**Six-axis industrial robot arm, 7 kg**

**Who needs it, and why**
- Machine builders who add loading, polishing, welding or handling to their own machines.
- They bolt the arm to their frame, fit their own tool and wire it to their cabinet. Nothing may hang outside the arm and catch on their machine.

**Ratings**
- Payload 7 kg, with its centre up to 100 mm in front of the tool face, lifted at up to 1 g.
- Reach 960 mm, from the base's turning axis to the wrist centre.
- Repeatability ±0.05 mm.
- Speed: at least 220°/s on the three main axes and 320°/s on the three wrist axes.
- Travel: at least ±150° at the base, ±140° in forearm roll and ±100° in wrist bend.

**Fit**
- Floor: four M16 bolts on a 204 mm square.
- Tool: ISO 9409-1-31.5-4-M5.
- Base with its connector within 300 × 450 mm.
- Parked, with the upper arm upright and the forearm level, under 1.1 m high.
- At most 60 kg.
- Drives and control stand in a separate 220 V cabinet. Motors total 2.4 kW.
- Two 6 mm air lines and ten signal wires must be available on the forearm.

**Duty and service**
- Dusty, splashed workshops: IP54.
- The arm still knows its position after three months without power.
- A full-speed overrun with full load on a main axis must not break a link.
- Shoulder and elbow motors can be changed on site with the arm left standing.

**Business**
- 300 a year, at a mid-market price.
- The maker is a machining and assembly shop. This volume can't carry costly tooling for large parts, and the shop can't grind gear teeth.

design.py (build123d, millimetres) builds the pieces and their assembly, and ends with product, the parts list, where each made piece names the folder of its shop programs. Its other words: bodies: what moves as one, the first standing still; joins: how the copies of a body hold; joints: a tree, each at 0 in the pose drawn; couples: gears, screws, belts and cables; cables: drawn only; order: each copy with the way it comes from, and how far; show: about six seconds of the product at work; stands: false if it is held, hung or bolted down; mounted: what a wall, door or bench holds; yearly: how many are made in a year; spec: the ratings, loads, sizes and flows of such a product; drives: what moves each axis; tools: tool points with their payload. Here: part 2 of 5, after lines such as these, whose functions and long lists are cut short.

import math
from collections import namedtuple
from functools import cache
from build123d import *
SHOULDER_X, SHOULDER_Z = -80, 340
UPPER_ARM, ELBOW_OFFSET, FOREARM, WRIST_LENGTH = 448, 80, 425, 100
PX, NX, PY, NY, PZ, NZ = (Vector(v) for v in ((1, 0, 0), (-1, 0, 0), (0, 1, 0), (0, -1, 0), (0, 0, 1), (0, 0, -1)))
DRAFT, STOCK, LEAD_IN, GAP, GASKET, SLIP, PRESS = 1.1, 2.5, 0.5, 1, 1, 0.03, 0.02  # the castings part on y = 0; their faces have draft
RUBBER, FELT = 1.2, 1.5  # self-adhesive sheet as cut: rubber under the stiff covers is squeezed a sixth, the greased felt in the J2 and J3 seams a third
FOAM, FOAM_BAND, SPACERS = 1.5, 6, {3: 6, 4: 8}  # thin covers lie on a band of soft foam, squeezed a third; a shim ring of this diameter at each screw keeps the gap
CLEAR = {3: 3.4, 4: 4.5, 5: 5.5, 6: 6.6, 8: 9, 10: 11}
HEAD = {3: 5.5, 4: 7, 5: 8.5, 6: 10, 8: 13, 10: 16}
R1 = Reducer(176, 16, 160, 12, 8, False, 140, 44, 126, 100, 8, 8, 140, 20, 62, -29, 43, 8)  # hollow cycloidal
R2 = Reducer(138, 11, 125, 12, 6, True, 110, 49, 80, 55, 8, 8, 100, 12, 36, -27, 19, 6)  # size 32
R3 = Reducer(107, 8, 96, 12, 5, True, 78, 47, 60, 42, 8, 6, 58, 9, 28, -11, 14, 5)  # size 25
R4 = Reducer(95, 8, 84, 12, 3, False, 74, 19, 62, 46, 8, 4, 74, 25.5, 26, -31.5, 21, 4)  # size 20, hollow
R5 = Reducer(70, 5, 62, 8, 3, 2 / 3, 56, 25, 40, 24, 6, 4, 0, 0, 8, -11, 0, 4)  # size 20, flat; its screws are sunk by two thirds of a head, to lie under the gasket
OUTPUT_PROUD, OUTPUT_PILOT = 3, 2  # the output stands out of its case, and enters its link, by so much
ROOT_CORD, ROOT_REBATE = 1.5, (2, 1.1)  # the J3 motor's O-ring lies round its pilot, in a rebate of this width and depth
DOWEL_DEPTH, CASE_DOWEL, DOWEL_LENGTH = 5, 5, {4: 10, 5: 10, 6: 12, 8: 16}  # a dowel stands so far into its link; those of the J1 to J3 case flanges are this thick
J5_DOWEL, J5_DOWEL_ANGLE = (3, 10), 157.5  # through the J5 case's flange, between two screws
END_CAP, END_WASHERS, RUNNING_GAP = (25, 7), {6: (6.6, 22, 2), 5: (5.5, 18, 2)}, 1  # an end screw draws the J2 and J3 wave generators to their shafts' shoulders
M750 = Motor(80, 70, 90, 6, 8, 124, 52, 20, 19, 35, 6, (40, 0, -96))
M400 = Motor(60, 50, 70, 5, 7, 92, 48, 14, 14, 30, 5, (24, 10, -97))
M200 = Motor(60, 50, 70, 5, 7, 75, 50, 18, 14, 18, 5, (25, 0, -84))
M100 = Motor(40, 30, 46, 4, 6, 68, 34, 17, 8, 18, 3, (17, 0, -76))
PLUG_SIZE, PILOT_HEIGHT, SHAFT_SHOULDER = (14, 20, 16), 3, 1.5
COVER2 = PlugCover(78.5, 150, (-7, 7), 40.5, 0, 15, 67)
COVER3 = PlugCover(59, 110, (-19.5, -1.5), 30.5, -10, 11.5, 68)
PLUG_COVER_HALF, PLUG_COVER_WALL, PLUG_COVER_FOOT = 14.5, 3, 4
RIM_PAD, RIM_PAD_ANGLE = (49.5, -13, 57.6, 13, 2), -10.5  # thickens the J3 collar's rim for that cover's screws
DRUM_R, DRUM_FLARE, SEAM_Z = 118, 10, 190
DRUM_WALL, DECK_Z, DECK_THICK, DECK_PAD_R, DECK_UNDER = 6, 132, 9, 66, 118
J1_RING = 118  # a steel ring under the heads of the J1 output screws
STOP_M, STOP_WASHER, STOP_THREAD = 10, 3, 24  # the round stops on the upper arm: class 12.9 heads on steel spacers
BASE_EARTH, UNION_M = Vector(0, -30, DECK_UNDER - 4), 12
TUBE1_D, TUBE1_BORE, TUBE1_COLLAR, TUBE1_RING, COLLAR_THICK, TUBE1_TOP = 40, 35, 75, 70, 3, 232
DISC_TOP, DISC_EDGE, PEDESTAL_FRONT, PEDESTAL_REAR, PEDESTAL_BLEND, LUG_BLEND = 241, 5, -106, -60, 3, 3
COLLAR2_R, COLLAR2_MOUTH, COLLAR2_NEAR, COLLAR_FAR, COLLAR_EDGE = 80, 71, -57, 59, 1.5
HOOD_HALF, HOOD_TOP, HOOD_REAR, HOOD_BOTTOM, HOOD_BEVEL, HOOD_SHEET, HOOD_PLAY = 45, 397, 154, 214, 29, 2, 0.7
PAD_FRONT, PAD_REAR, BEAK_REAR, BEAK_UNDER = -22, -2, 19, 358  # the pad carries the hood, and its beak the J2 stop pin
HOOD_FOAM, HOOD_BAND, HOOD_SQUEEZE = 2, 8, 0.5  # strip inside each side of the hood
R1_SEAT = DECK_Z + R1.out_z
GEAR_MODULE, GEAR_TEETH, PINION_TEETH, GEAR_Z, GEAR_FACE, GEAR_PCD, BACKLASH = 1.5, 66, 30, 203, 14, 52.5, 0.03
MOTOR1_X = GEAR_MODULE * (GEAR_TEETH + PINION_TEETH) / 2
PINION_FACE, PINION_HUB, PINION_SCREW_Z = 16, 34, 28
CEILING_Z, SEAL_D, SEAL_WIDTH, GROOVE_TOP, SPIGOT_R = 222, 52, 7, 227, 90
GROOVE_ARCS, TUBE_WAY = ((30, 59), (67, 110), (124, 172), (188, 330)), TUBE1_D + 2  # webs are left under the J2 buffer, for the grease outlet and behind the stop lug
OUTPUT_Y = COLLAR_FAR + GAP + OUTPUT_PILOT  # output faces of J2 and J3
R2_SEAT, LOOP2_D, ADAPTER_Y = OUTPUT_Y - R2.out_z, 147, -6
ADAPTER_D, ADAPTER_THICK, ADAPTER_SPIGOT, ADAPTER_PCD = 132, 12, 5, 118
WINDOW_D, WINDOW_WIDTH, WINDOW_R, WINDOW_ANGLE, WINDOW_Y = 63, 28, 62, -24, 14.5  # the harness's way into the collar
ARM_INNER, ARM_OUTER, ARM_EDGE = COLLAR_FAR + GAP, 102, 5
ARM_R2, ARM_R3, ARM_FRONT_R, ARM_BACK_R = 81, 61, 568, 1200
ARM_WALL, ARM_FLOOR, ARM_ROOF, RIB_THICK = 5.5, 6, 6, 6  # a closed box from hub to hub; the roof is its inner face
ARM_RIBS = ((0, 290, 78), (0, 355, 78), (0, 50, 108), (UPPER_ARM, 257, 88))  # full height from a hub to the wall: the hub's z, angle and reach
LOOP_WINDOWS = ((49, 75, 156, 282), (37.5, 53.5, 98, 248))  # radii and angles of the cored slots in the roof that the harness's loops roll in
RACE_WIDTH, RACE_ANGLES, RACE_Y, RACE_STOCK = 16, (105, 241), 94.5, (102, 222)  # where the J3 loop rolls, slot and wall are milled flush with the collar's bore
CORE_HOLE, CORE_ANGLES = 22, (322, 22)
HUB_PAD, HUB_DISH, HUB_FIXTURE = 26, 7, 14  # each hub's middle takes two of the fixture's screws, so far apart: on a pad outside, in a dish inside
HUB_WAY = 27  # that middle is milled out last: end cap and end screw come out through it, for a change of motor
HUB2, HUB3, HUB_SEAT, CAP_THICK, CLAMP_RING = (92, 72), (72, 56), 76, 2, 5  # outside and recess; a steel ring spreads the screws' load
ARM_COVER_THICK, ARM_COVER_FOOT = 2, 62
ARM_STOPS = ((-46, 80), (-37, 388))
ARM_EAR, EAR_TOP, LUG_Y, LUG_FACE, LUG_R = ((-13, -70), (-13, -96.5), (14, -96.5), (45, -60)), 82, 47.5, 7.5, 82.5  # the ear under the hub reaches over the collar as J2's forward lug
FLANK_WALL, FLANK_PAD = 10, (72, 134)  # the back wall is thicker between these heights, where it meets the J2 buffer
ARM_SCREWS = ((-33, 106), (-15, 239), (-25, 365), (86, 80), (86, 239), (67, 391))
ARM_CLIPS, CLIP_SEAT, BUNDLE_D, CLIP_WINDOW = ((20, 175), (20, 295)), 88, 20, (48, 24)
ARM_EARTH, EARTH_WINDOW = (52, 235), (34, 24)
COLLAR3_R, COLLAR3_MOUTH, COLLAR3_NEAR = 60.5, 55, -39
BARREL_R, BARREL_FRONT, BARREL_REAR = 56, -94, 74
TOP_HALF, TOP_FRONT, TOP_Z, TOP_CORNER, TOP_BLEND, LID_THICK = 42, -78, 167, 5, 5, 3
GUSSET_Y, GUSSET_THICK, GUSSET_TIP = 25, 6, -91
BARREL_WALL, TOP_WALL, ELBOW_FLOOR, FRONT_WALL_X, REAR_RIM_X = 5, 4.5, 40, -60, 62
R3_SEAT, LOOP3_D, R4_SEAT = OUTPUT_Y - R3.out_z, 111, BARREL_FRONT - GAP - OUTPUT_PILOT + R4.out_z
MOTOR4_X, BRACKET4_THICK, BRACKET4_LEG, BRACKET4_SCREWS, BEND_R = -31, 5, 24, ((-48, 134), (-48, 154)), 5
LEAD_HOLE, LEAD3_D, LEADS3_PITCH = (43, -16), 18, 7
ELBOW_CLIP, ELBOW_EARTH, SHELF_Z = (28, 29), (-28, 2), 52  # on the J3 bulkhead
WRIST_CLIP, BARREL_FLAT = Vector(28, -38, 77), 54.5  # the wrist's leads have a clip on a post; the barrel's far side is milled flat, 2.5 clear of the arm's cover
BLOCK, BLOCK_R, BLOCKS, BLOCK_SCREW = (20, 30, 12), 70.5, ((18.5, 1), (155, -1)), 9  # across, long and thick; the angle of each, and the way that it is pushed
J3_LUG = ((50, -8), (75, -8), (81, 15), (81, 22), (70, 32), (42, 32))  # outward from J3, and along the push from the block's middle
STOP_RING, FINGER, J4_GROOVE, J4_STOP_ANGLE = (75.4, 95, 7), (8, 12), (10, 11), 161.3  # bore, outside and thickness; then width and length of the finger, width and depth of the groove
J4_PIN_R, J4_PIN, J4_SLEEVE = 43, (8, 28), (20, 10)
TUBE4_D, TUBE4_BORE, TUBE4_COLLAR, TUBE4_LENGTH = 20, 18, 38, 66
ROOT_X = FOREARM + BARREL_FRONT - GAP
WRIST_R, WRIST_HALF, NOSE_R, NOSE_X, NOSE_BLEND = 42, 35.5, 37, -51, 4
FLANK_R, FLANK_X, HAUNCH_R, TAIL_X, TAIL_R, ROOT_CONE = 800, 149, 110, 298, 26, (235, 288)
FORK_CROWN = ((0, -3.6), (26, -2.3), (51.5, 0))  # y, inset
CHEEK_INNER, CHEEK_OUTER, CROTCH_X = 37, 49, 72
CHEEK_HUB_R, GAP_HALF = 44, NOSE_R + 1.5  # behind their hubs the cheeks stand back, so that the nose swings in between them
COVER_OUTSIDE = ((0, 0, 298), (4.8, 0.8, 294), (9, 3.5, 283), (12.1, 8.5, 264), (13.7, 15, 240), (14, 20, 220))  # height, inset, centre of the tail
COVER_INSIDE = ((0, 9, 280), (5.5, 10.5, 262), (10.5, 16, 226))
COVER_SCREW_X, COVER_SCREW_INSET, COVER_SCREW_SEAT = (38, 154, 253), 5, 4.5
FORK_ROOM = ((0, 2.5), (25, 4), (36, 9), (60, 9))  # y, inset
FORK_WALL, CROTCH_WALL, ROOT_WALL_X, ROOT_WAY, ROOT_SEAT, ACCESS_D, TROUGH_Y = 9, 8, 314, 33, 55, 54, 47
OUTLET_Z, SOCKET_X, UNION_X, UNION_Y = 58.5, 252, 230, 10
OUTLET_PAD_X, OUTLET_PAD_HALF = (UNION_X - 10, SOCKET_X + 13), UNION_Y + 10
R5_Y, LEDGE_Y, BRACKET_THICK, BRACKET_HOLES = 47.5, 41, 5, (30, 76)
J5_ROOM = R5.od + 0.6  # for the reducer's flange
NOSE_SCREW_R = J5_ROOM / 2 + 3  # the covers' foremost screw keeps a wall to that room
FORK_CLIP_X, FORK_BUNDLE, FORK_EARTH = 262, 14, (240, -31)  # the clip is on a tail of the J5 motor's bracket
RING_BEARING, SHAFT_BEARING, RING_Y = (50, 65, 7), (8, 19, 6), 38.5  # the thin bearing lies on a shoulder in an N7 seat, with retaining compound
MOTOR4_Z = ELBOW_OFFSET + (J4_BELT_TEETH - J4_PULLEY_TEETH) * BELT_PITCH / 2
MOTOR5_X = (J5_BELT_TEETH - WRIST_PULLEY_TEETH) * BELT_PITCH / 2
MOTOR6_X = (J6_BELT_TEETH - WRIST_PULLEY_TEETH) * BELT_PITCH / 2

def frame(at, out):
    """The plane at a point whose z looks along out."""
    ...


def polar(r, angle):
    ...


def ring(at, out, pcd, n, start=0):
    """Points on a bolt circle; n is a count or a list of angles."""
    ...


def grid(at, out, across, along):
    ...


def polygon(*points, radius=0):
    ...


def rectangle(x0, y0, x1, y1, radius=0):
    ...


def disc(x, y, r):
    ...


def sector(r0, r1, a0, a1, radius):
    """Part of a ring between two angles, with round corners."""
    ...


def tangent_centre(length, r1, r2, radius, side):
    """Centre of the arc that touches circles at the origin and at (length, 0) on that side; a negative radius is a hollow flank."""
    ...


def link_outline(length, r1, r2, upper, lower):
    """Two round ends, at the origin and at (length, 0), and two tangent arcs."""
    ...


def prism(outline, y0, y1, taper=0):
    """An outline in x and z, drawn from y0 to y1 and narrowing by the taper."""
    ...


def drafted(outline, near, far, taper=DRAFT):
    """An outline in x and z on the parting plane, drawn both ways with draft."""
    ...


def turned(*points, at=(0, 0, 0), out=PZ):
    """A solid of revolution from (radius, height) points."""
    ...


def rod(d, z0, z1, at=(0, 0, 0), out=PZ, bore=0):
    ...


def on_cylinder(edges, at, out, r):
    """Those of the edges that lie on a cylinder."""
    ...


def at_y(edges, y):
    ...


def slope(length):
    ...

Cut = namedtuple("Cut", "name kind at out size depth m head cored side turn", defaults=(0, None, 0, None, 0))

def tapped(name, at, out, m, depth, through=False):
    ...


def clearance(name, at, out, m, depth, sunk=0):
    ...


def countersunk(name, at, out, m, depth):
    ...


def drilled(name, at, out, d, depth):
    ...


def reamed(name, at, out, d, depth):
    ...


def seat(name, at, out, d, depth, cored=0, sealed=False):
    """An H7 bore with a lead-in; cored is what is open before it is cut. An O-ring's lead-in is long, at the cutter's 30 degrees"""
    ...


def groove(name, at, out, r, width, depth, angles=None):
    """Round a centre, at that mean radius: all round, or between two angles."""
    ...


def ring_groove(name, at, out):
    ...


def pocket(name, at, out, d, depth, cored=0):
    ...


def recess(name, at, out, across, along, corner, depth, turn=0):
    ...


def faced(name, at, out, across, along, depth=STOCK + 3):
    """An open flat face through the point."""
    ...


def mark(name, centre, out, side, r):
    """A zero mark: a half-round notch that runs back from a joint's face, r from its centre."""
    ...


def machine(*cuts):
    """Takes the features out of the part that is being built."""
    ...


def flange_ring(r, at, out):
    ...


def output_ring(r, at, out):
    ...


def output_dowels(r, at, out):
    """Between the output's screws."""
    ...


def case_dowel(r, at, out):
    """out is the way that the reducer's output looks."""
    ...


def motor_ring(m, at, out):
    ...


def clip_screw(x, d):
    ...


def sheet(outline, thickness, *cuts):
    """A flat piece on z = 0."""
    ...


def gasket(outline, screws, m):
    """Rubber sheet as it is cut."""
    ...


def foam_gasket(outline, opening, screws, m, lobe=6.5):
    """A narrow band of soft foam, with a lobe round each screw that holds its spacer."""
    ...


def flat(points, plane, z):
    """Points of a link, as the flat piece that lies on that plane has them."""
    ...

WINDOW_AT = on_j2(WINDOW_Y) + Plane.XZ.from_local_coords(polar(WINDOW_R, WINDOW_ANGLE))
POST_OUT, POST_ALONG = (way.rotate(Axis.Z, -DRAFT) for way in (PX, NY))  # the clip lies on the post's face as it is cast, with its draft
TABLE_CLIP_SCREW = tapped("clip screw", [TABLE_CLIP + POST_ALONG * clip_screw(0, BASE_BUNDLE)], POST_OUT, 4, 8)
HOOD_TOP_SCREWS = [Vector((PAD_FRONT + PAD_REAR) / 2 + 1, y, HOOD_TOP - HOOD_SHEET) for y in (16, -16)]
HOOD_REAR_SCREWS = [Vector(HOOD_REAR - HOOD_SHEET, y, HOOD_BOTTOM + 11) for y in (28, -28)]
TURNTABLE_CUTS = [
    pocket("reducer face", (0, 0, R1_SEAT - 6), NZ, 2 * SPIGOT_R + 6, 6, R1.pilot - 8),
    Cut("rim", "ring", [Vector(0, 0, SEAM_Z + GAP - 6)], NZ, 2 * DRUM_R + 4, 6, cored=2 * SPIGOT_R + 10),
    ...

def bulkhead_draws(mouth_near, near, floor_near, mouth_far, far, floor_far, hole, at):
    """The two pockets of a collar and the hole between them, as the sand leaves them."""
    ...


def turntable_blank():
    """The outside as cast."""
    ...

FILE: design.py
@cache
def turntable_room():
    """The cored gear room and the groove that lightens the disc."""
    r, wall = R1.pilot / 2 - STOCK, DRUM_R - DRUM_WALL
    with BuildPart() as room:
        trench = polygon((SPIGOT_R + 1, R1_SEAT - 10), (wall, R1_SEAT - 10), (wall - 1, GROOVE_TOP - 4), (wall - 5, GROOVE_TOP), (SPIGOT_R + 6, GROOVE_TOP), (SPIGOT_R + 2, GROOVE_TOP - 4))
        for start, end in GROOVE_ARCS:
            revolve(Rot(0, 0, start) * (Plane.XZ * trench), Axis.Z, end - start)
        add(turned((0, R1_SEAT - 10), (r, R1_SEAT - 10), (r - 1, CEILING_Z - STOCK - 4), (r - 5, CEILING_Z - STOCK), (0, CEILING_Z - STOCK)))
        add(rod(M750.pilot - 2 * STOCK - 1, GEAR_Z - 1, DISC_TOP + 10, (MOTOR1_X, 0, 0)))
    return room.part


def make_turntable():
    with BuildPart() as table:
        add(turntable_blank())
        add(turntable_room(), mode=Mode.SUBTRACT)
        machine(*TURNTABLE_CUTS, TABLE_CLIP_SCREW)
        add(rod(TABLE_CLIP_SCREW.m, -LEAD_IN, LEAD_IN, TABLE_CLIP_SCREW.at[0], POST_OUT), mode=Mode.SUBTRACT)  # that thread's mouth, through the post's cast skin
        add(rod(WINDOW_D, 0, WINDOW_WIDTH, WINDOW_AT, PY), mode=Mode.SUBTRACT)
    return table.part


def hood_line(inset):
    """The hood's top, bevel and back, in x and z."""
    k = inset * math.tan(math.radians(22.5))
    return [(PAD_FRONT + 1, HOOD_TOP - inset), (HOOD_REAR - HOOD_BEVEL - k, HOOD_TOP - inset), (HOOD_REAR - inset, HOOD_TOP - HOOD_BEVEL - k), (HOOD_REAR - inset, HOOD_BOTTOM)]


def make_hood_back():
    with BuildPart() as back:
        with BuildSketch(Plane.XZ):
            with BuildLine():
                FilletPolyline(*hood_line(0), radius=2 * HOOD_SHEET + HOOD_SHEET)
                FilletPolyline(*hood_line(HOOD_SHEET), radius=2 * HOOD_SHEET)
                for end in (0, -1):
                    Line(hood_line(0)[end], hood_line(HOOD_SHEET)[end])
            make_face()
        extrude(amount=HOOD_HALF - HOOD_SHEET, both=True)
        machine(clearance("top", [p + PZ * HOOD_SHEET for p in HOOD_TOP_SCREWS], PZ, 4, HOOD_SHEET),
                clearance("rear", [p + PX * HOOD_SHEET for p in HOOD_REAR_SCREWS], PX, 4, HOOD_SHEET))
    return back.part


def hood_side_outline(play):
    """With that gap to the turntable."""
    step, top = math.sqrt(DRUM_R ** 2 - (HOOD_HALF - HOOD_SHEET) ** 2) + max(2 * play, 0), hood_line(0)
    low, front, pad, beak, under = DISC_TOP + play, PEDESTAL_REAR + play, PAD_REAR + play, BEAK_REAR + play, BEAK_UNDER - play
    with BuildSketch() as outline:
        with BuildLine():
            FilletPolyline((beak, HOOD_TOP), *top[1:], radius=3 * HOOD_SHEET)
            Polyline(top[-1], (step, HOOD_BOTTOM), (step, low), (front, low), (front, SHOULDER_Z), (pad, SHOULDER_Z))
            FilletPolyline((pad, SHOULDER_Z), (pad, under), (beak, under), radius=4)
            Line((beak, under), (beak, HOOD_TOP))
        make_face()
        add(disc(SHOULDER_X, SHOULDER_Z, COLLAR2_R + play), mode=Mode.SUBTRACT)
    return outline.sketch.face()


def make_hood_side():
    with BuildPart() as side:
        extrude(hood_side_outline(HOOD_PLAY), amount=HOOD_SHEET, dir=PZ)
    return side.part


def make_hood_gasket():
    """A band that stands over the side's edges, on to pad, collar, pedestal, disc and tail."""
    play = -HOOD_SQUEEZE - slope(HOOD_HALF - HOOD_SHEET)
    with BuildPart() as band:
        with BuildSketch():
            add(hood_side_outline(play))
            add(rectangle(-100, HOOD_BOTTOM, HOOD_REAR - HOOD_SHEET, HOOD_TOP - HOOD_SHEET), mode=Mode.INTERSECT)
            with BuildSketch(mode=Mode.SUBTRACT):
                add([hood_side_outline(play + HOOD_BAND), rectangle(BEAK_REAR + play + HOOD_BAND, HOOD_TOP - 30, HOOD_REAR, HOOD_TOP)])
                add(rectangle(100, HOOD_BOTTOM, HOOD_REAR, HOOD_BOTTOM + 22), mode=Mode.SUBTRACT)
        extrude(amount=HOOD_FOAM, dir=PZ)
    return band.part


def make_j2_seam_seal():  # stuck to the collar's face
    return sheet(disc(0, 0, COLLAR2_R - 1.3) - disc(0, 0, LOOP2_D / 2 + 0.2), FELT)


def involute_gap(module, teeth, backlash):
    """One tooth gap on +x: the points of its upper flank from root to tip."""
    pitch = module * teeth / 2
    base, root = pitch * math.cos(math.radians(20)), pitch - 1.25 * module
    roll = lambda r: math.sqrt(max(r * r / base ** 2 - 1, 0))
    angle = lambda r: (math.pi / 2 + backlash / module) / teeth + roll(r) - math.atan(roll(r)) - roll(pitch) + math.atan(roll(pitch))
    return [polar(r, math.degrees(angle(r))) for r in (root, max(base, root + 0.4 * module), pitch, pitch + 0.55 * module, pitch + 1.1 * module)]


def cut_teeth(teeth, z0, z1):
    """Takes the gaps out of the blank that is being built; a tooth stands on +x."""
    flank = involute_gap(GEAR_MODULE, teeth, BACKLASH)
    other = [(x, -y) for x, y in flank]
    with BuildSketch() as gap:
        with BuildLine():
            for side in (flank, other):
                Line(*side[:2])
                ThreePointArc(side[1], side[2], side[4])
            Line(flank[0], other[0])
            Line(flank[4], other[4])
        make_face()
    extrude([Pos(0, 0, z0) * Rot(0, 0, 360 * (k + 0.5) / teeth) * gap.sketch.face() for k in range(teeth)], amount=z1 - z0, dir=PZ, mode=Mode.SUBTRACT)


GEAR_TIP, PINION_TIP = (GEAR_MODULE * (teeth + 2) / 2 for teeth in (GEAR_TEETH, PINION_TEETH))
PINION_LENGTH = DISC_TOP - PILOT_HEIGHT - GEAR_Z + 1
GEAR_PROFILE = [(R1.shaft / 2 + LEAD_IN, 0), (GEAR_TIP, 0), (GEAR_TIP, GEAR_FACE), (R1.bore / 2, GEAR_FACE), (R1.bore / 2, OUTPUT_PILOT), (R1.shaft / 2, OUTPUT_PILOT), (R1.shaft / 2, LEAD_IN)]
GEAR_CUTS = [clearance("screws", ring((0, 0, GEAR_FACE), PZ, GEAR_PCD, 6), PZ, 4, GEAR_FACE)]
_bears, _hub = M750.shaft / 2 + SHAFT_SHOULDER, PINION_LENGTH - RUNNING_GAP  # only the nose bears, on the shaft's shoulder; the hub runs clear of the motor's case
PINION_PROFILE = [(M750.shaft / 2, 0), (PINION_TIP, 0), (PINION_TIP, PINION_FACE), (PINION_HUB / 2, PINION_FACE), (PINION_HUB / 2, _hub - LEAD_IN), (PINION_HUB / 2 - LEAD_IN, _hub),
                  (_bears, _hub), (_bears, PINION_LENGTH), (M750.shaft / 2 + LEAD_IN, PINION_LENGTH), (M750.shaft / 2, PINION_LENGTH - LEAD_IN)]
PINION_KEYWAY = M750.shaft / 2 + 2.8  # DIN 6885, 6 x 6
PINION_CUTS = [tapped("set screw", [Vector(-PINION_HUB / 2, 0, PINION_SCREW_Z)], NX, 5, 9, True)]


def make_j1_centre_gear():
    with BuildPart() as gear:
        revolve(Plane.XZ * polygon(*GEAR_PROFILE), Axis.Z)
        cut_teeth(GEAR_TEETH, 0, GEAR_FACE)
        machine(*GEAR_CUTS)
    return gear.part


def make_j1_pinion():
    with BuildPart() as pinion:
        revolve(Plane.XZ * polygon(*PINION_PROFILE), Axis.Z)
        cut_teeth(PINION_TEETH, 0, PINION_FACE)
        extrude(rectangle(0, -M750.key / 2, PINION_KEYWAY, M750.key / 2), amount=PINION_LENGTH, mode=Mode.SUBTRACT)
        machine(*PINION_CUTS)
    return pinion.part


ADAPTER_LENGTH = ADAPTER_THICK + ADAPTER_SPIGOT
ADAPTER_PROFILE = [(M750.pilot / 2 + LEAD_IN, 0), (ADAPTER_D / 2 - 1, 0), (ADAPTER_D / 2, 1), (ADAPTER_D / 2, ADAPTER_THICK), ((R2.pilot - SLIP) / 2, ADAPTER_THICK),
                   ((R2.pilot - SLIP) / 2, ADAPTER_LENGTH - 1), (R2.pilot / 2 - 1, ADAPTER_LENGTH), (M750.pilot / 2, ADAPTER_LENGTH), (M750.pilot / 2, LEAD_IN)]
ADAPTER_CUTS = [clearance("screws", ring((0, 0, 0), NZ, ADAPTER_PCD, 4), NZ, 6, ADAPTER_THICK, 6),
                tapped("motor screws", motor_ring(M750, (0, 0, 0), NZ), NZ, M750.m, 12), ring_groove("Motor", (0, 0, 0), NZ)]


def make_j2_motor_adapter():
    with BuildPart() as adapter:
        revolve(Plane.XZ * polygon(*ADAPTER_PROFILE), Axis.Z)
        machine(*ADAPTER_CUTS)
    return adapter.part


def plug_cover(c):
    """Its foot lies on the collar's rim, z = 0; the joint's axis is z, and the motor's plugs are on +x."""
    top, end = c.motor + c.room + PLUG_COVER_WALL, c.length + PLUG_COVER_WALL
    side = polygon((c.motor, 0), (c.rim + 5, 0), (c.rim + 5, PLUG_COVER_FOOT), (top, PLUG_COVER_FOOT), (top, end), (c.motor, end))
    with BuildPart() as cover:
        add(prism(side, c.middle - PLUG_COVER_HALF, c.middle + PLUG_COVER_HALF))
        add(rod(2 * c.rim, -1, end + 1), mode=Mode.INTERSECT)
        machine(recess("trough", (c.motor, c.middle, c.length / 2 - 5), NX, 2 * (PLUG_COVER_HALF - PLUG_COVER_WALL), c.length + 10, 3, c.room),
                clearance("screws", ring(PZ * PLUG_COVER_FOOT, PZ, c.pcd, c.angles), PZ, 3, PLUG_COVER_FOOT))
    return cover.part


def make_j2_plug_cover():
    return plug_cover(COVER2)


def make_j3_plug_cover():
    return plug_cover(COVER3)


# ================================================================ Upper arm
def arm_outline(inset=0):
    """Hollow in front, bowed behind; in x and z."""
    return Rot(0, 0, 90) * link_outline(UPPER_ARM, ARM_R2 - inset, ARM_R3 - inset, -ARM_FRONT_R - inset, ARM_BACK_R - inset)


def on_arm(points, y):
    return [Vector(x, y, z) for x, z in points]


CLIP_SCREWS = [(clip_screw(x, BUNDLE_D), z) for x, z in ARM_CLIPS]
ARM_HUBS = (("J2", 0, R2, *HUB2), ("J3", UPPER_ARM, R3, *HUB3))
ARM_CUTS = [
    faced("inner face", (7, ARM_INNER, (UPPER_ARM + ARM_R3 + ARM_EAR[0][1]) / 2), NY, 2 * ARM_R2 + 20, UPPER_ARM + ARM_R3 - ARM_EAR[0][1] + 4, STOCK + 0.5),
    faced("lug's end", (0, LUG_Y, -LUG_R - 6), NY, 34, 26, STOCK + 0.5),  # 2.5 clear of pedestal and hood
    Cut("inside the lug", "ring", [Vector(0, LUG_Y - 1, 0)], NY, 2 * LUG_R, ARM_INNER - LUG_Y + 1, cored=2 * LUG_R - 40),
    recess("lug face", (LUG_FACE + 16, LUG_Y - 1, -LUG_R - 5), NY, 32, 46, 10.5, ARM_INNER - LUG_Y + 1),
    groove("J3 loop race", (0, ARM_INNER, UPPER_ARM), NY, (LOOP3_D - RACE_WIDTH) / 2, RACE_WIDTH, RACE_Y - ARM_INNER, RACE_ANGLES),
    *[cut for name, z, r, hub, inside in ARM_HUBS for cut in (
        seat(name + " output pilot", (0, ARM_INNER, z), NY, r.out_d, OUTPUT_PILOT),
        clearance(name + " output screws", output_ring(r, (0, OUTPUT_Y, z), NY), NY, r.out_m, HUB_SEAT - OUTPUT_Y),
        reamed(name + " output dowel", output_dowels(r, (0, OUTPUT_Y, z), NY), NY, r.dowel, DOWEL_DEPTH + 1),
        pocket(name + " cap seat", (0, ARM_OUTER + 1, z), PY, hub + 1, 1 + CAP_THICK, inside - 6),
        Cut(name + " screw seat", "ring", [Vector(0, ARM_OUTER - CAP_THICK, z)], PY, inside, ARM_OUTER - CAP_THICK - HUB_SEAT, cored=HUB_PAD),
        tapped(name + " cap screws", ring((0, ARM_OUTER - CAP_THICK, z), PY, (hub + inside) / 2, 4, 45), PY, 3, 8))],
    tapped("cover screws", on_arm(ARM_SCREWS, ARM_INNER), NY, 3, 8),
    tapped("stop screws", on_arm(ARM_STOPS, ARM_INNER), NY, STOP_M, STOP_THREAD),
    pocket("clip and earth seats", on_arm([*CLIP_SCREWS, ARM_EARTH], CLIP_SEAT - 3), NY, 22, 3),
    tapped("clip screws", on_arm(CLIP_SCREWS, CLIP_SEAT), NY, 4, 9),
    tapped("earth screw", on_arm([ARM_EARTH], CLIP_SEAT), NY, 4, 9),
    mark("J2 zero", (0, ARM_INNER, 0), NY, NX, ARM_R2),
    mark("J3 zero", (0, ARM_INNER, UPPER_ARM), NY, NX, ARM_R3)]
ARM_FIXTURE = drilled("fixture holes", [Vector(side * HUB_FIXTURE / 2, HUB_SEAT + STOCK, z) for _, z, *_ in ARM_HUBS for side in (1, -1)], PY, CLEAR[6], HUB_SEAT + STOCK - OUTPUT_Y)
HUB_WAYS = pocket("ways to the end screws", [Vector(0, HUB_SEAT + STOCK + 1, z) for _, z, *_ in ARM_HUBS], PY, HUB_WAY, HUB_SEAT + STOCK + 1 - OUTPUT_Y - HUB_DISH / 2)


def roof_windows():
    """Slots for the two loops, windows over the clips and the earth lug, and holes that carry the core between the ribs."""
    at = lambda x, z, across, along: rectangle(x - across / 2, z - along / 2, x + across / 2, z + along / 2, 10)
    return [*[Pos(0, hub[1]) * sector(*window, 7) for hub, window in zip(ARM_HUBS, LOOP_WINDOWS)],
            *[at((x + screw) / 2, z, *CLIP_WINDOW) for (x, z), (screw, _) in zip(ARM_CLIPS, CLIP_SCREWS)], at(ARM_EARTH[0] - 5, ARM_EARTH[1], *EARTH_WINDOW),
            *[disc(*polar(sum(LOOP_WINDOWS[0][:2]) / 2, angle), CORE_HOLE / 2) for angle in CORE_ANGLES]]


@cache
def arm_blank():
    """The outside as cast; it parts on its inner face."""
    inner, ear = ARM_INNER - STOCK, polygon(*ARM_EAR, radius=4)
    with BuildPart() as blank:
        add(prism(arm_outline(), inner, ARM_OUTER, DRAFT))
        fillet(blank.faces().sort_by(Axis.Y)[-1].edges(), ARM_EDGE)
        with BuildPart():  # the ear, bevelled at 45 degrees in front, and its lug
            add(prism(ear, inner, EAR_TOP, DRAFT))
            x, y, high = ARM_EAR[0][0], ARM_INNER + 2, EAR_TOP - ARM_INNER
            extrude(Plane.XY.offset(-ARM_R2) * polygon((x, y), (x + high, y + high), (x, y + high)), amount=ARM_R2, both=True, mode=Mode.SUBTRACT)
            add(prism((ear - disc(0, 0, LUG_R - 2) - rectangle(LUG_FACE + STOCK, -2 * ARM_R2, ARM_R2, 0)).face(), inner, LUG_Y - STOCK, DRAFT))
        for _, z, _, _, inside in ARM_HUBS:
            r = inside / 2 - STOCK
            add(turned((0, HUB_SEAT + STOCK), (r - 4, HUB_SEAT + STOCK), (r - 1, HUB_SEAT + STOCK + 3), (r, ARM_OUTER), (0, ARM_OUTER), at=(0, 0, z), out=PY), mode=Mode.SUBTRACT)
    return blank.part


@cache
def arm_room():
    """The cored inside: a closed box, whose floor, roof and ribs all run into its two hubs."""
    roof, floor = ARM_INNER + ARM_ROOF, ARM_OUTER - ARM_FLOOR
    with BuildPart() as room:
        add(prism(arm_outline(ARM_WALL), roof, floor, DRAFT))
        fillet(room.faces().sort_by(Axis.Y)[-1].edges(), 3)
        add([prism(window, ARM_INNER - STOCK, roof + 1) for window in roof_windows()])
        for _, z, _, hub, _ in ARM_HUBS:
            add(turned((0, roof), (hub / 2 + 1.2, roof), (hub / 2 - 0.8, roof + 2), (hub / 2, floor - 3), (hub / 2 + 3, floor), (0, floor), at=(0, 0, z), out=PY), mode=Mode.SUBTRACT)
        for points, r, y in ((ARM_SCREWS, 5, roof), (ARM_STOPS, STOP_M, roof), ([*CLIP_SCREWS, ARM_EARTH], 7, CLIP_SEAT - STOCK)):
            add([turned((0, y), (r, y), (r + 1.2, floor), (0, floor), at=at, out=PY) for at in on_arm(points, 0)], mode=Mode.SUBTRACT)
        add(prism((rectangle(0, FLANK_PAD[0], 120, FLANK_PAD[1]) - arm_outline(FLANK_WALL)).face(), roof, floor), mode=Mode.SUBTRACT)
        add(prism(Pos(0, UPPER_ARM) * sector(LOOP_WINDOWS[1][1], ARM_R3, *RACE_STOCK, 1), roof, floor), mode=Mode.SUBTRACT)  # stock on the wall of the J3 loop
        for z, angle, reach in ARM_RIBS:
            add(prism(Pos(0, z) * Rot(0, 0, angle) * rectangle(0, -RIB_THICK / 2, reach, RIB_THICK / 2), roof, floor), mode=Mode.SUBTRACT)
        dish = ((0, ARM_INNER - STOCK), (HUB_PAD / 2 + 2, ARM_INNER - STOCK), (HUB_PAD / 2 + 1.5, OUTPUT_Y + HUB_DISH - 2), (HUB_PAD / 2 - 0.5, OUTPUT_Y + HUB_DISH), (0, OUTPUT_Y + HUB_DISH))
        add([turned(*dish, at=(0, 0, z), out=PY) for _, z, *_ in ARM_HUBS])
    return room.part


def make_upper_arm():
    with BuildPart() as arm:
        add(arm_blank())
        add(arm_room(), mode=Mode.SUBTRACT)
        machine(*ARM_CUTS, ARM_FIXTURE, HUB_WAYS)
    return arm.part


ARM_COVER_CUTS = [countersunk("screws", [Vector(x, z, ARM_COVER_THICK) for x, z in ARM_SCREWS], PZ, 3, ARM_COVER_THICK)]


def arm_cover_outline(inset=0):
    with BuildSketch() as outline:
        add(arm_outline(0.5 + inset))
        add(rectangle(-100, ARM_COVER_FOOT + inset, 120, UPPER_ARM - 14 - inset), mode=Mode.INTERSECT)
        add([disc(0, 0, COLLAR2_R + 2 + inset), disc(0, UPPER_ARM, COLLAR3_R + 2 + inset)], mode=Mode.SUBTRACT)
        for (x, z), way in zip(ARM_STOPS, (-1, 1)):  # clear of the round stops
            clear = HEAD[STOP_M] / 2 + 1 + inset
            add(rectangle(-100, z - way * clear, x + clear, z + way * 80, clear - 1), mode=Mode.SUBTRACT)
    return outline.sketch.face()


def make_arm_cover():
    return sheet(arm_cover_outline(), ARM_COVER_THICK, *ARM_COVER_CUTS)


def make_arm_gasket():
    return foam_gasket(arm_cover_outline(), arm_cover_outline(FOAM_BAND), ARM_COVER_CUTS[0].at, 3, 11)


def clamp_ring(r, recess):
    holes = clearance("screws", output_ring(r, PZ * CLAMP_RING, PZ), PZ, r.out_m, CLAMP_RING)
    return sheet(disc(0, 0, recess / 2 - 0.3) - disc(0, 0, r.out_pcd - recess / 2), CLAMP_RING, holes)


def make_j1_clamp_ring():
    return clamp_ring(R1, J1_RING)


def make_j2_clamp_ring():
    return clamp_ring(R2, HUB2[1])


def make_j3_clamp_ring():
    return clamp_ring(R3, HUB3[1])


def hub_cap(hub, inside):
    return sheet(disc(0, 0, hub / 2), CAP_THICK, clearance("screws", ring((0, 0, CAP_THICK), PZ, (hub + inside) / 2, 4, 45), PZ, 3, CAP_THICK))


def make_j2_hub_cap():
    return hub_cap(*HUB2)


def make_j3_hub_cap():
    return hub_cap(*HUB3)


# ================================================================ Elbow
def on_j4(x):
    return Vector(x, 0, ELBOW_OFFSET)


def elbow_section(r, half, top, floor=0):
    """The barrel with the box on it and the flat on its far side, in y and z."""
    with BuildSketch() as section:
        add([disc(0, ELBOW_OFFSET, r), rectangle(-half, ELBOW_OFFSET, half, top)])
        add(rectangle(-100, floor, r + BARREL_FLAT - BARREL_R, 200), mode=Mode.INTERSECT)
    return section.sketch.face()


def by_block(angle, way, outward, along):
    """A point in x and z: so far out from J3 at a block's angle, and so far along its push."""
    return tuple(Vector(outward, way * along).rotate(Axis.Z, angle))[:2]


BLOCK_Y = BARREL_FLAT - BLOCK[2]
REAR_RIM, LAND_Y = 10, TOP_HALF - TOP_WALL
LID_SCREWS = [Vector(x, side * (TOP_HALF - 5.5), TOP_Z) for x in (TOP_FRONT + 6.5, BARREL_REAR - 6.5) for side in (1, -1)]
REAR_SCREWS = [*ring(on_j4(BARREL_REAR), PX, 2 * BARREL_R - REAR_RIM, (25, 155, 235, 305)), *[Vector(BARREL_REAR, side * (TOP_HALF - 5.5), TOP_Z - 22) for side in (1, -1)]]
WRIST_CLIP_SCREW = WRIST_CLIP + PY * clip_screw(0, FORK_BUNDLE)

ELBOW_CUTS = [
    pocket("collar face", (0, COLLAR_FAR + 3, 0), PY, 2 * COLLAR3_R + 4, 3, LOOP3_D - 10),
    pocket("cable loop", (0, COLLAR_FAR, 0), PY, LOOP3_D, COLLAR_FAR - R3_SEAT, M400.pilot - 8),
    seat("J3 reducer pilot", (0, R3_SEAT, 0), PY, R3.pilot, R3.pilot_length + 1, M400.pilot - 8, sealed=True),
    tapped("J3 flange screws", flange_ring(R3, (0, R3_SEAT, 0), PY), PY, R3.m, 11),
    reamed("J3 case dowel", case_dowel(R3, (0, R3_SEAT, 0), PY), PY, CASE_DOWEL, DOWEL_DEPTH + 1),
    faced("barrel flat", ((BARREL_FRONT + BARREL_REAR) / 2, BARREL_FLAT, ELBOW_OFFSET + 2), PY, BARREL_REAR - BARREL_FRONT + 8, 33, 3),
    *[recess("block seat", on_arm([by_block(angle, way, BLOCK_R + 3, -5)], BARREL_FLAT + 1), PY, BLOCK[0] + 6.4, BLOCK[1] + 10, 3.5, BLOCK[2] + 1, -angle) for angle, way in BLOCKS],
    tapped("block screws", on_arm([by_block(*block, BLOCK_R, BLOCK_SCREW) for block in BLOCKS], BLOCK_Y), PY, 4, 9),
    recess("J4 belt slots", on_arm(BRACKET4_SCREWS, TOP_HALF + 1), PY, CLEAR[5], CLEAR[5] + 4, CLEAR[5] / 2, TOP_WALL + 4),
    recess("J3 motor face", (0, COLLAR3_NEAR - 2, 0), NY, M400.frame + 12, M400.frame + 8, 9, 2 - COLLAR3_NEAR),
    pocket("J3 motor O-ring", (0, 0, 0), NY, M400.pilot + 2 * ROOT_REBATE[0], ROOT_REBATE[1], M400.pilot - 8),
    seat("J3 motor pilot", (0, ROOT_REBATE[1], 0), NY, M400.pilot, R3_SEAT - R3.pilot_length - ROOT_REBATE[1], M400.pilot - 8)._replace(head=(0.3, 45)),
    tapped("J3 motor screws", motor_ring(M400, (0, 0, 0), NY), NY, M400.m, 11),
    tapped("plug cover screws", ring((0, COLLAR3_NEAR, 0), NY, COVER3.pcd, COVER3.angles), NY, 3, 8),
    mark("J4 zero", on_j4(BARREL_FRONT), NX, NY, BARREL_R),
    pocket("front face", on_j4(BARREL_FRONT - 4), NX, 2 * BARREL_R + 6, 4, R4.od - 8),
    pocket("J4 flange room", on_j4(BARREL_FRONT), NX, R4.od + 1, R4_SEAT - BARREL_FRONT, R4.pilot - 8),
    seat("J4 reducer pilot", on_j4(R4_SEAT), NX, R4.pilot, R4.pilot_length + 1, R4.pilot - 8),
    tapped("J4 flange screws", flange_ring(R4, on_j4(R4_SEAT), NX), NX, R4.m, 10),
    mark("J3 zero", (0, COLLAR_FAR, 0), PY, NX, COLLAR3_R - 1),
    faced("rear face", (BARREL_REAR, 0, 97), PX, 2 * BARREL_R + 4, 152),
    tapped("rear cover screws", REAR_SCREWS, PX, 3, 8),
    faced("top face", (0, 0, TOP_Z), PZ, 160, 2 * TOP_HALF + 4),
    tapped("lid screws", LID_SCREWS, PZ, 3, 8),
    recess("bracket land", (FRONT_WALL_X + 18, LAND_Y - 10, TOP_Z), PZ, 40, 20, 6.5, 46.5),
    recess("shelf", (ELBOW_CLIP[0], 9, SHELF_Z + 6), PZ, 16, 34, 5.5, 6),
    Cut("earth seat", "flat drill", [Vector(*ELBOW_EARTH, SHELF_Z + 6)], PZ, 16, 6),
    Cut("post", "flat drill", [WRIST_CLIP_SCREW + PZ * 4], PZ, 16, 4),
    tapped("clip and earth screws", [Vector(ELBOW_CLIP[0], ELBOW_CLIP[1] - clip_screw(0, BUNDLE_D), SHELF_Z), Vector(*ELBOW_EARTH, SHELF_Z)], PZ, 4, 7),
    tapped("wrist clip screw", [WRIST_CLIP_SCREW], PZ, 4, 8),
    drilled("J3 motor leads", [Vector(*LEAD_HOLE, ELBOW_FLOOR + 1)], PZ, LEAD3_D, 28)]


@cache
def elbow_blank():
    """The outside as cast."""
    far = COLLAR_FAR + STOCK
    with BuildPart() as blank:
        add(rod(2 * BARREL_R, BARREL_FRONT - 10, BARREL_REAR + 10, on_j4(0), PX))
        with BuildPart() as box:
            add(drafted(rectangle(TOP_FRONT, ELBOW_OFFSET, BARREL_REAR + 10, TOP_Z + STOCK + 1), -TOP_HALF, TOP_HALF))
            fillet([e for e in box.edges().filter_by(Axis.Z) if e.center().X < 0 and abs(e.center().Y) > 1], TOP_CORNER)
        add(drafted(rectangle(BARREL_FRONT - STOCK - 1, 0, BARREL_REAR + STOCK + 1, 200), -60, 60), mode=Mode.INTERSECT)
        with BuildPart():
            add(drafted(disc(0, 0, COLLAR3_R), COLLAR3_NEAR, far))
            add(bulkhead_draws(COLLAR3_MOUTH, COLLAR3_NEAR, -STOCK, LOOP3_D / 2 - STOCK, far, R3_SEAT + STOCK, M400.pilot - 2 * STOCK, (0, 0, 0)), mode=Mode.SUBTRACT)
        half = GUSSET_Y + GUSSET_THICK / 2  # the two gussets, still as one web
        add(drafted(polygon((GUSSET_TIP, 40), (GUSSET_TIP, 29), (-55, -19), (-58, 0), (-54, 20), (-45, 40)), -half, half))
        add([prism(polygon(*[by_block(*block, *point) for point in J3_LUG], radius=3), 0, BARREL_FLAT, DRAFT) for block in BLOCKS])  # J3 stop lugs
        add(turned((0, R3_SEAT + STOCK), (LOOP3_D / 2 - 7, R3_SEAT + STOCK), (LOOP3_D / 2 - 4, R3_SEAT + STOCK + 3), (LOOP3_D / 2 - STOCK, far + 1), (0, far + 1), out=PY), mode=Mode.SUBTRACT)
        fillet([e for e in on_cylinder(blank.edges(), on_j4(0), PX, BARREL_R) if (e @ 0.5).Z > ELBOW_OFFSET + 30 and BARREL_FRONT + 4 < (e @ 0.5).X < BARREL_REAR - 4], TOP_BLEND)
        fillet(at_y(blank.edges(), COLLAR3_NEAR), COLLAR_EDGE)
        add(prism(Rot(0, 0, RIM_PAD_ANGLE) * rectangle(*RIM_PAD), 0, COLLAR3_NEAR, DRAFT))  # pad for the plug cover's screws
    return blank.part


@cache
def elbow_room():
    """The cored inside of barrel and box."""
    with BuildPart() as room:
        extrude(Plane.YZ.offset(FRONT_WALL_X) * elbow_section(BARREL_R - BARREL_WALL, LAND_Y, TOP_Z + 10, ELBOW_FLOOR), amount=REAR_RIM_X - FRONT_WALL_X)
        extrude(Plane.YZ.offset(REAR_RIM_X) * elbow_section(BARREL_R - REAR_RIM, TOP_HALF - REAR_RIM - 1, TOP_Z + 10, ELBOW_FLOOR + 3), amount=BARREL_REAR - REAR_RIM_X + 10)
        add(prism(rectangle(TOP_FRONT + 6, ELBOW_OFFSET + BARREL_R, FRONT_WALL_X + 1, TOP_Z + 10), 12 - TOP_HALF, TOP_HALF - 12))
        add(rod(2 * COLLAR3_R - 2, -STOCK - 3, R3_SEAT + STOCK, out=PY), mode=Mode.SUBTRACT)  # the J3 bulkhead reaches in
        add(prism(rectangle(ELBOW_CLIP[0] - 12, ELBOW_FLOOR - 4, ELBOW_CLIP[0] + 7, SHELF_Z + STOCK), -STOCK - 3, R3_SEAT + STOCK), mode=Mode.SUBTRACT)  # shelf
        add(rod(14, ELBOW_FLOOR - 4, SHELF_Z + STOCK, (*ELBOW_EARTH, 0)), mode=Mode.SUBTRACT)  # earth boss
        add(turned((0, ELBOW_FLOOR - 4 - WRIST_CLIP.Z), (6.5, ELBOW_FLOOR - 4 - WRIST_CLIP.Z), (5.5, STOCK), (0, STOCK), at=WRIST_CLIP_SCREW), mode=Mode.SUBTRACT)  # post
        add(prism(rectangle(FRONT_WALL_X - 1, 121, MOTOR4_X - 2, TOP_Z + 11), LAND_Y - 2, LAND_Y + 1), mode=Mode.SUBTRACT)  # stock on the bracket land
        add(turned((0, BARREL_FRONT - 10), (R4.od / 2 - 2, BARREL_FRONT - 10), (R4.od / 2 - 2, R4_SEAT - STOCK), (R4.pilot / 2 - STOCK, R4_SEAT - STOCK),
                   (R4.pilot / 2 - STOCK, FRONT_WALL_X + 1), (0, FRONT_WALL_X + 1), at=on_j4(0), out=PX))
    return room.part


@cache
def gusset_room():
    """The cored gap between the gussets."""
    half = GUSSET_Y - GUSSET_THICK / 2
    with BuildPart() as room:
        add(prism(rectangle(BARREL_FRONT - 10, -25, -40, 45), -half, half))
        add(drafted(disc(0, 0, COLLAR3_R + 0.3), -half - 1, half + 1), mode=Mode.SUBTRACT)
        add(rod(2 * BARREL_R + 0.6, BARREL_FRONT - 20, 0, on_j4(0), PX), mode=Mode.SUBTRACT)
    return room.part


def make_elbow_housing():
    with BuildPart() as elbow:
        add(elbow_blank())
        add([elbow_room(), gusset_room()], mode=Mode.SUBTRACT)
        machine(*ELBOW_CUTS)
    return elbow.part


LID_FACE, REAR_FACE = frame((0, 0, TOP_Z + GASKET), PZ), frame((BARREL_REAR + GASKET, 0, 0), PX)
LID_CUTS = [countersunk("screws", flat(LID_SCREWS, LID_FACE, LID_THICK), PZ, 3, LID_THICK)]
REAR_CUTS = [countersunk("screws", flat(REAR_SCREWS, REAR_FACE, LID_THICK), PZ, 3, LID_THICK)]


def lid_outline():
    with BuildSketch() as outline:
        add(rectangle(TOP_FRONT + 0.5, -TOP_HALF, BARREL_REAR, TOP_HALF))
        fillet(outline.vertices().group_by(Axis.X)[0], TOP_CORNER)
    return outline.sketch.face()


def make_j3_seam_seal():  # stuck to the collar's face
    return sheet(disc(0, 0, COLLAR3_R - 1.3) - disc(0, 0, LOOP3_D / 2 + 0.2), FELT)


def make_elbow_lid():
    return sheet(lid_outline(), LID_THICK, *LID_CUTS)


def make_lid_gasket():
    opening = rectangle(TOP_FRONT + 0.5 + FOAM_BAND, FOAM_BAND - TOP_HALF, BARREL_REAR - FOAM_BAND, TOP_HALF - FOAM_BAND)
    return foam_gasket(lid_outline(), opening, LID_CUTS[0].at, 3)


def make_elbow_rear_cover():
    return sheet(elbow_section(BARREL_R, TOP_HALF, TOP_Z + GASKET + LID_THICK), LID_THICK, *REAR_CUTS)


def make_rear_gasket():
    top = TOP_Z + GASKET + LID_THICK
    return foam_gasket(elbow_section(BARREL_R, TOP_HALF, top), elbow_section(BARREL_R - FOAM_BAND, TOP_HALF - FOAM_BAND, top - FOAM_BAND), REAR_CUTS[0].at, 3)


_bore, _rim, _face = STOP_RING[0] / 2, STOP_RING[1] / 2, STOP_RING[2]
_outer, FINGER_TIP = _bore + FINGER[0], _face + FINGER[1]
STOP_RING_PROFILE = [(_bore + LEAD_IN, 0), (_rim - LEAD_IN, 0), (_rim, LEAD_IN), (_rim, _face), (_outer, _face), (_outer, FINGER_TIP), (_bore, FINGER_TIP), (_bore, LEAD_IN)]
STOP_RING_CUTS = [groove("all but the finger", PZ * FINGER_TIP, PZ, J4_PIN_R, J4_SLEEVE[0], FINGER[1], (-J4_STOP_ANGLE, J4_STOP_ANGLE)),  # the sleeve's own path, so that it beds in the flanks
                  clearance("screws", flange_ring(R4, PZ * _face, PZ), PZ, R4.m, _face, R4.m)]


def make_j4_stop_ring():  # the finger is on -x
    with BuildPart() as stop:
        revolve(Plane.XZ * polygon(*STOP_RING_PROFILE), Axis.Z)
        machine(*STOP_RING_CUTS)
    return stop.part


BRACKET4_CUTS = [  # from the motor's face, on its axis
    pocket("motor pilot", (0, 0, 0), PX, M200.pilot + 0.2, BRACKET4_THICK + 0.5, 30),
    tapped("motor screws", motor_ring(M200, (0, 0, 0), PX), PX, M200.m, BRACKET4_THICK, True),
    tapped("tension screws", [Vector(x - MOTOR4_X, LAND_Y, z - MOTOR4_Z) for x, z in BRACKET4_SCREWS], PY, 5, BRACKET4_THICK, True)]


def make_j4_motor_bracket():
    t, half = BRACKET4_THICK, M200.frame / 2 + 1
    with BuildPart() as bracket:
        with BuildSketch():
            with BuildLine():
                FilletPolyline((0, -half), (0, LAND_Y), (-BRACKET4_LEG, LAND_Y), radius=BEND_R + t)
                FilletPolyline((-t, -half), (-t, LAND_Y - t), (-BRACKET4_LEG, LAND_Y - t), radius=BEND_R)
                Line((0, -half), (-t, -half))
                Line((-BRACKET4_LEG, LAND_Y), (-BRACKET4_LEG, LAND_Y - t))
            make_face()
        extrude(amount=half, both=True)
        machine(*BRACKET4_CUTS)
    return bracket.part


# ================================================================ Forearm
FLANK_CENTRE = Vector(FLANK_X, -math.sqrt((FLANK_R - WRIST_R) ** 2 - FLANK_X ** 2))


def forearm_arcs(inset=0, tail=TAIL_X):
    """Nose, flank, haunch and tail of the oval's upper half: start, end, centre and radius of each."""
    way = Vector(tail, 0) - FLANK_CENTRE
    centre = tangent_centre(way.length, FLANK_R, TAIL_R, HAUNCH_R, -1)
    haunch = FLANK_CENTRE + way.normalized() * centre.X + PZ.cross(way.normalized()) * centre.Y
    circles = [(Vector(), WRIST_R - inset), (FLANK_CENTRE, FLANK_R - inset), (haunch, HAUNCH_R - inset), (Vector(tail, 0), TAIL_R - inset)]
    meets = [a + (b - a) * (ra / (ra - rb)) for (a, ra), (b, rb) in zip(circles, circles[1:])]
    points = [Vector(inset - WRIST_R, 0), *meets, Vector(tail + TAIL_R - inset, 0)]
    return [(start, end, *circle) for start, end, circle in zip(points, points[1:], circles)]


def forearm_outline(inset=0, tail=TAIL_X):
    """The oval of the side covers, in x and z."""
    nose, flank, haunch, tip = forearm_arcs(inset, tail)
    below = lambda p: Vector(p.X, -p.Y)
    with BuildSketch() as oval:
        with BuildLine():
            ThreePointArc(nose[1], nose[0], below(nose[1]))
            ThreePointArc(tip[0], tip[1], below(tip[0]))
            for start, end, _, radius in (flank, haunch):
                RadiusArc(start, end, radius)
                RadiusArc(below(start), below(end), -radius)
        make_face()
    face = oval.sketch.face()
    return face if face.normal_at().Z > 0 else -face


def across_fork(rows, tail=TAIL_X, ruled=False):
    """A body through ovals at (y, inset), the same to both sides."""
    with BuildPart() as body:
        loft([Plane.XZ.offset(y) * forearm_outline(inset, tail) for y, inset in rows], ruled=ruled)
        mirror(about=Plane.XZ)
    return body.part


def cover_screws(y):
    height = lambda x: FLANK_CENTRE.Y + math.sqrt((FLANK_R - COVER_SCREW_INSET) ** 2 - (x - FLANK_CENTRE.X) ** 2)
    return [Vector(-NOSE_SCREW_R, y, 0), *[Vector(x, y, side * height(x)) for x in COVER_SCREW_X for side in (1, -1)]]


def ledge_screws(x, side, y=LEDGE_Y):
    return grid((x, side * y, 0), PY, *BRACKET_HOLES)


J5_WEB = R5_Y - R5.flange - CHEEK_INNER
SIDES = ((1, PY, MOTOR5_X), (-1, NY, MOTOR6_X))  # the far cheek drives J5, the near one J6
FOREARM_CUTS = [
    *[cut for side, out, x in SIDES for cut in (
        tapped("cover screws", cover_screws(side * CHEEK_OUTER), out, 3, 7),
        recess("belt trough", (45, side * CHEEK_OUTER, 0), out, 90, 40, 9, CHEEK_OUTER - TROUGH_Y),
        recess("bracket ledges", (x, side * CHEEK_OUTER, 0), out, BRACKET_HOLES[0] + 22, BRACKET_HOLES[1] + 13, 5.5, CHEEK_OUTER - LEDGE_Y),
        tapped("bracket screws", ledge_screws(x, side), out, 4, 10))],
    pocket("J5 flange room", (0, CHEEK_OUTER, 0), PY, J5_ROOM, CHEEK_OUTER - R5_Y + R5.flange),
    seat("J5 reducer pilot", (0, R5_Y - R5.flange, 0), PY, R5.body, J5_WEB + 1.5),
    tapped("J5 flange screws", flange_ring(R5, (0, R5_Y - R5.flange, 0), PY), PY, R5.m, J5_WEB + 0.5, True),
    reamed("J5 case dowel", ring((0, R5_Y - R5.flange, 0), PY, R5.pcd, (J5_DOWEL_ANGLE,)), PY, J5_DOWEL[0], J5_WEB + 0.5),
    seat("wrist bearing", (0, -CHEEK_OUTER, 0), NY, RING_BEARING[1] - 2 * PRESS, CHEEK_OUTER - RING_Y),
    pocket("bearing shoulder", (0, -RING_Y, 0), NY, RING_BEARING[1] - 4, RING_Y - CHEEK_INNER + 1.5),
    pocket("earth seat", on_arm([FORK_EARTH], -CHEEK_OUTER), NY, 14, CHEEK_OUTER - LEDGE_Y),
    tapped("earth screw", on_arm([FORK_EARTH], -LEDGE_Y), NY, 4, 9),
    mark("J5 zero", (0, CHEEK_OUTER, 0), PY, PZ, WRIST_R + 1.3),
    mark("J4 zero", (ROOT_X, 0, 0), PX, NY, BARREL_R),
    pocket("root face", (ROOT_X + 4, 0, 0), PX, 2 * BARREL_R + 6, 4),
    seat("J4 output pilot", (ROOT_X, 0, 0), PX, R4.out_d, OUTPUT_PILOT),
    seat("cable tube seat", (ROOT_X - OUTPUT_PILOT, 0, 0), PX, TUBE4_COLLAR, COLLAR_THICK),
    pocket("cable way", (ROOT_X - OUTPUT_PILOT - COLLAR_THICK, 0, 0), PX, ROOT_WAY, 14),
    clearance("J4 output screws", output_ring(R4, (ROOT_X - OUTPUT_PILOT, 0, 0), PX), PX, R4.out_m, 17),
    reamed("J4 output dowel", output_dowels(R4, (ROOT_X - OUTPUT_PILOT, 0, 0), PX), PX, R4.dowel, DOWEL_DEPTH + 1),
    groove("J4 stop groove", (ROOT_X, 0, 0), PX, R4.pcd / 2, *J4_GROOVE),
    Cut("sleeve room", "flat drill", [Vector(ROOT_X, 0, -J4_PIN_R)], PX, J4_SLEEVE[0], J4_GROOVE[1]),
    reamed("J4 stop pin", [Vector(ROOT_X - J4_GROOVE[1], 0, -J4_PIN_R)], PX, J4_PIN[0] - PRESS, J4_PIN[1] - J4_GROOVE[1] + 0.5),
    Cut("screw seat", "back face", [Vector(ROOT_WALL_X, 0, 0)], PX, ROOT_SEAT, 4),
    Cut("driver way", "flat drill", [Vector(CROTCH_X - 1, 0, 0)], NX, ACCESS_D, CROTCH_WALL + 2),
    recess("outlet pad", ((SOCKET_X + UNION_X) / 2 + 1, 0, OUTLET_Z + 4), PZ, 56, 52, 9, 4),
    tapped("user socket", [Vector(SOCKET_X, 0, OUTLET_Z)], PZ, 16, 20, True),
    tapped("air unions", [Vector(UNION_X, side * UNION_Y, OUTLET_Z) for side in (1, -1)], PZ, UNION_M, 17, True)]


@cache
def forearm_blank():
    """The outside as cast."""
    with BuildPart() as blank:
        add(turned((0, ROOT_CONE[0]), (48, ROOT_CONE[0]), (BARREL_R, ROOT_CONE[1]), (BARREL_R, ROOT_X + 10), (0, ROOT_X + 10), out=PX))
        add(drafted(rectangle(200, -70, ROOT_X + STOCK + 1, 70), -60, 60), mode=Mode.INTERSECT)
        add(across_fork(FORK_CROWN))
        add(drafted(rectangle(OUTLET_PAD_X[0], 40, OUTLET_PAD_X[1], OUTLET_Z + STOCK, 3), -OUTLET_PAD_HALF, OUTLET_PAD_HALF))  # outlet pad
    return blank.part


@cache
def forearm_room():
    """The cored motor room, open under both covers."""
    with BuildPart() as room:
        add(across_fork(FORK_ROOM, COVER_INSIDE[0][2], ruled=True))
        add(prism(rectangle(CROTCH_X + CROTCH_WALL, -70, ROOT_X, 70), -70, 70), mode=Mode.INTERSECT)
        add(turned((0, ROOT_CONE[0]), (38, ROOT_CONE[0]), (43, ROOT_CONE[1]), (30, ROOT_WALL_X - 2), (0, ROOT_WALL_X - 2), out=PX))
        for side, _, x in SIDES:  # bosses that carry the motor brackets
            for at in ledge_screws(x, side):
                boss = rectangle(at.X - 5.5, at.Z - math.copysign(5.5, at.Z), at.X + 5.5, at.Z + math.copysign(20, at.Z), 5)
                add(prism(boss, side * (LEDGE_Y - 16), side * (LEDGE_Y + STOCK)), mode=Mode.SUBTRACT)
        x, z = FORK_EARTH
        add(prism(rectangle(x - 5.5, z - 24, x + 5.5, z + 5.5, 5), 16 - LEDGE_Y, -LEDGE_Y - STOCK), mode=Mode.SUBTRACT)  # earth boss
    return room.part


@cache
def fork_gap():
    """The cored gap between the cheeks."""
    with BuildPart() as gap:
        extrude(rectangle(-WRIST_R - 20, -GAP_HALF, CROTCH_X, GAP_HALF, 8), amount=70, both=True)
        add([rod(2 * CHEEK_HUB_R, CHEEK_INNER, GAP_HALF, out=out) for _, out, _ in SIDES], mode=Mode.SUBTRACT)
    return gap.part


def make_forearm_fork():
    with BuildPart() as fork:
        add(forearm_blank())
        add([forearm_room(), fork_gap()], mode=Mode.SUBTRACT)
        for side, _, _ in SIDES:  # lands for the covers
            add(prism(forearm_outline(-1), side * CHEEK_OUTER, side * 60), mode=Mode.SUBTRACT)
        machine(*FOREARM_CUTS)
    return fork.part


def cover_section(height, inset, tail):
    return Pos(0, 0, height) * forearm_outline(inset, tail)


COVER_TOP = COVER_OUTSIDE[-1][0]
COVER_HOLES = [Vector(p.X, p.Z, 0) for p in cover_screws(0)]
COVER_CUTS = [faced("rim", ((TAIL_X + TAIL_R - WRIST_R) / 2, 0, 0), NZ, TAIL_X + TAIL_R + WRIST_R + 4, 118, STOCK),
              clearance("screws", [p + PZ * COVER_TOP for p in COVER_HOLES], PZ, 3, COVER_TOP, COVER_TOP - COVER_SCREW_SEAT)]


@cache
def cover_blank():
    """As cast; z = 0 is the rim."""
    rim = STOCK - 0.5
    with BuildPart() as blank:
        loft([cover_section(*row) for row in COVER_OUTSIDE])
        loft([cover_section(-rim, -0.1, TAIL_X), cover_section(*COVER_OUTSIDE[0])])
        loft([cover_section(-rim, COVER_INSIDE[0][1] - 0.2, COVER_INSIDE[0][2]), *[cover_section(*row) for row in COVER_INSIDE]], ruled=True, mode=Mode.SUBTRACT)
    return blank.part


def make_side_cover():
    with BuildPart() as cover:
        add(cover_blank())
        machine(*COVER_CUTS)
    return cover.part


def make_side_gasket():
    return gasket(forearm_outline(0.3) - forearm_outline(FORK_WALL + 0.5, COVER_INSIDE[0][2]), COVER_HOLES, 3)


def bracket_cuts(m):
    return [drilled("motor pilot", [PZ * BRACKET_THICK], PZ, m.pilot + 0.2, BRACKET_THICK),
            recess("tension slots", grid(PZ * BRACKET_THICK, PZ, *BRACKET_HOLES), PZ, CLEAR[4] + 4, CLEAR[4], CLEAR[4] / 2, BRACKET_THICK),
            tapped("motor screws", motor_ring(m, PZ * BRACKET_THICK, PZ), PZ, m.m, BRACKET_THICK, True)]


TAIL_CUT = tapped("clip screw", [Vector(FORK_CLIP_X - MOTOR5_X, clip_screw(0, FORK_BUNDLE), BRACKET_THICK)], PZ, 4, BRACKET_THICK, True)


def motor_bracket(m, *tail):
    across, along = BRACKET_HOLES[0] / 2 + 8.5, BRACKET_HOLES[1] / 2 + 6
    with BuildSketch() as outline:
        add(rectangle(-across, -along, across, along, 4))
        if m.frame / 2 > across:
            add(rectangle(-m.frame / 2 - 1, -m.frame / 2 - 1, m.frame / 2 + 1, m.frame / 2 + 1, 4))
        for cut in tail:
            add(rectangle(0, -4, cut.at[0].X + 7, cut.at[0].Y + 7, 4))
    return sheet(outline.sketch.face(), BRACKET_THICK, *bracket_cuts(m), *tail)


def make_j5_motor_bracket():
    return motor_bracket(M200, TAIL_CUT)


def make_j6_motor_bracket():
    return motor_bracket(M100)


# ================================================================ Wrist
R5_OUTPUT_Y, CAVITY_D = R5_Y - R5.out_z, 34
GREASE_PORTS = {"grease inlet": PZ, "grease outlet": PX}  # the outlet is opened for greasing
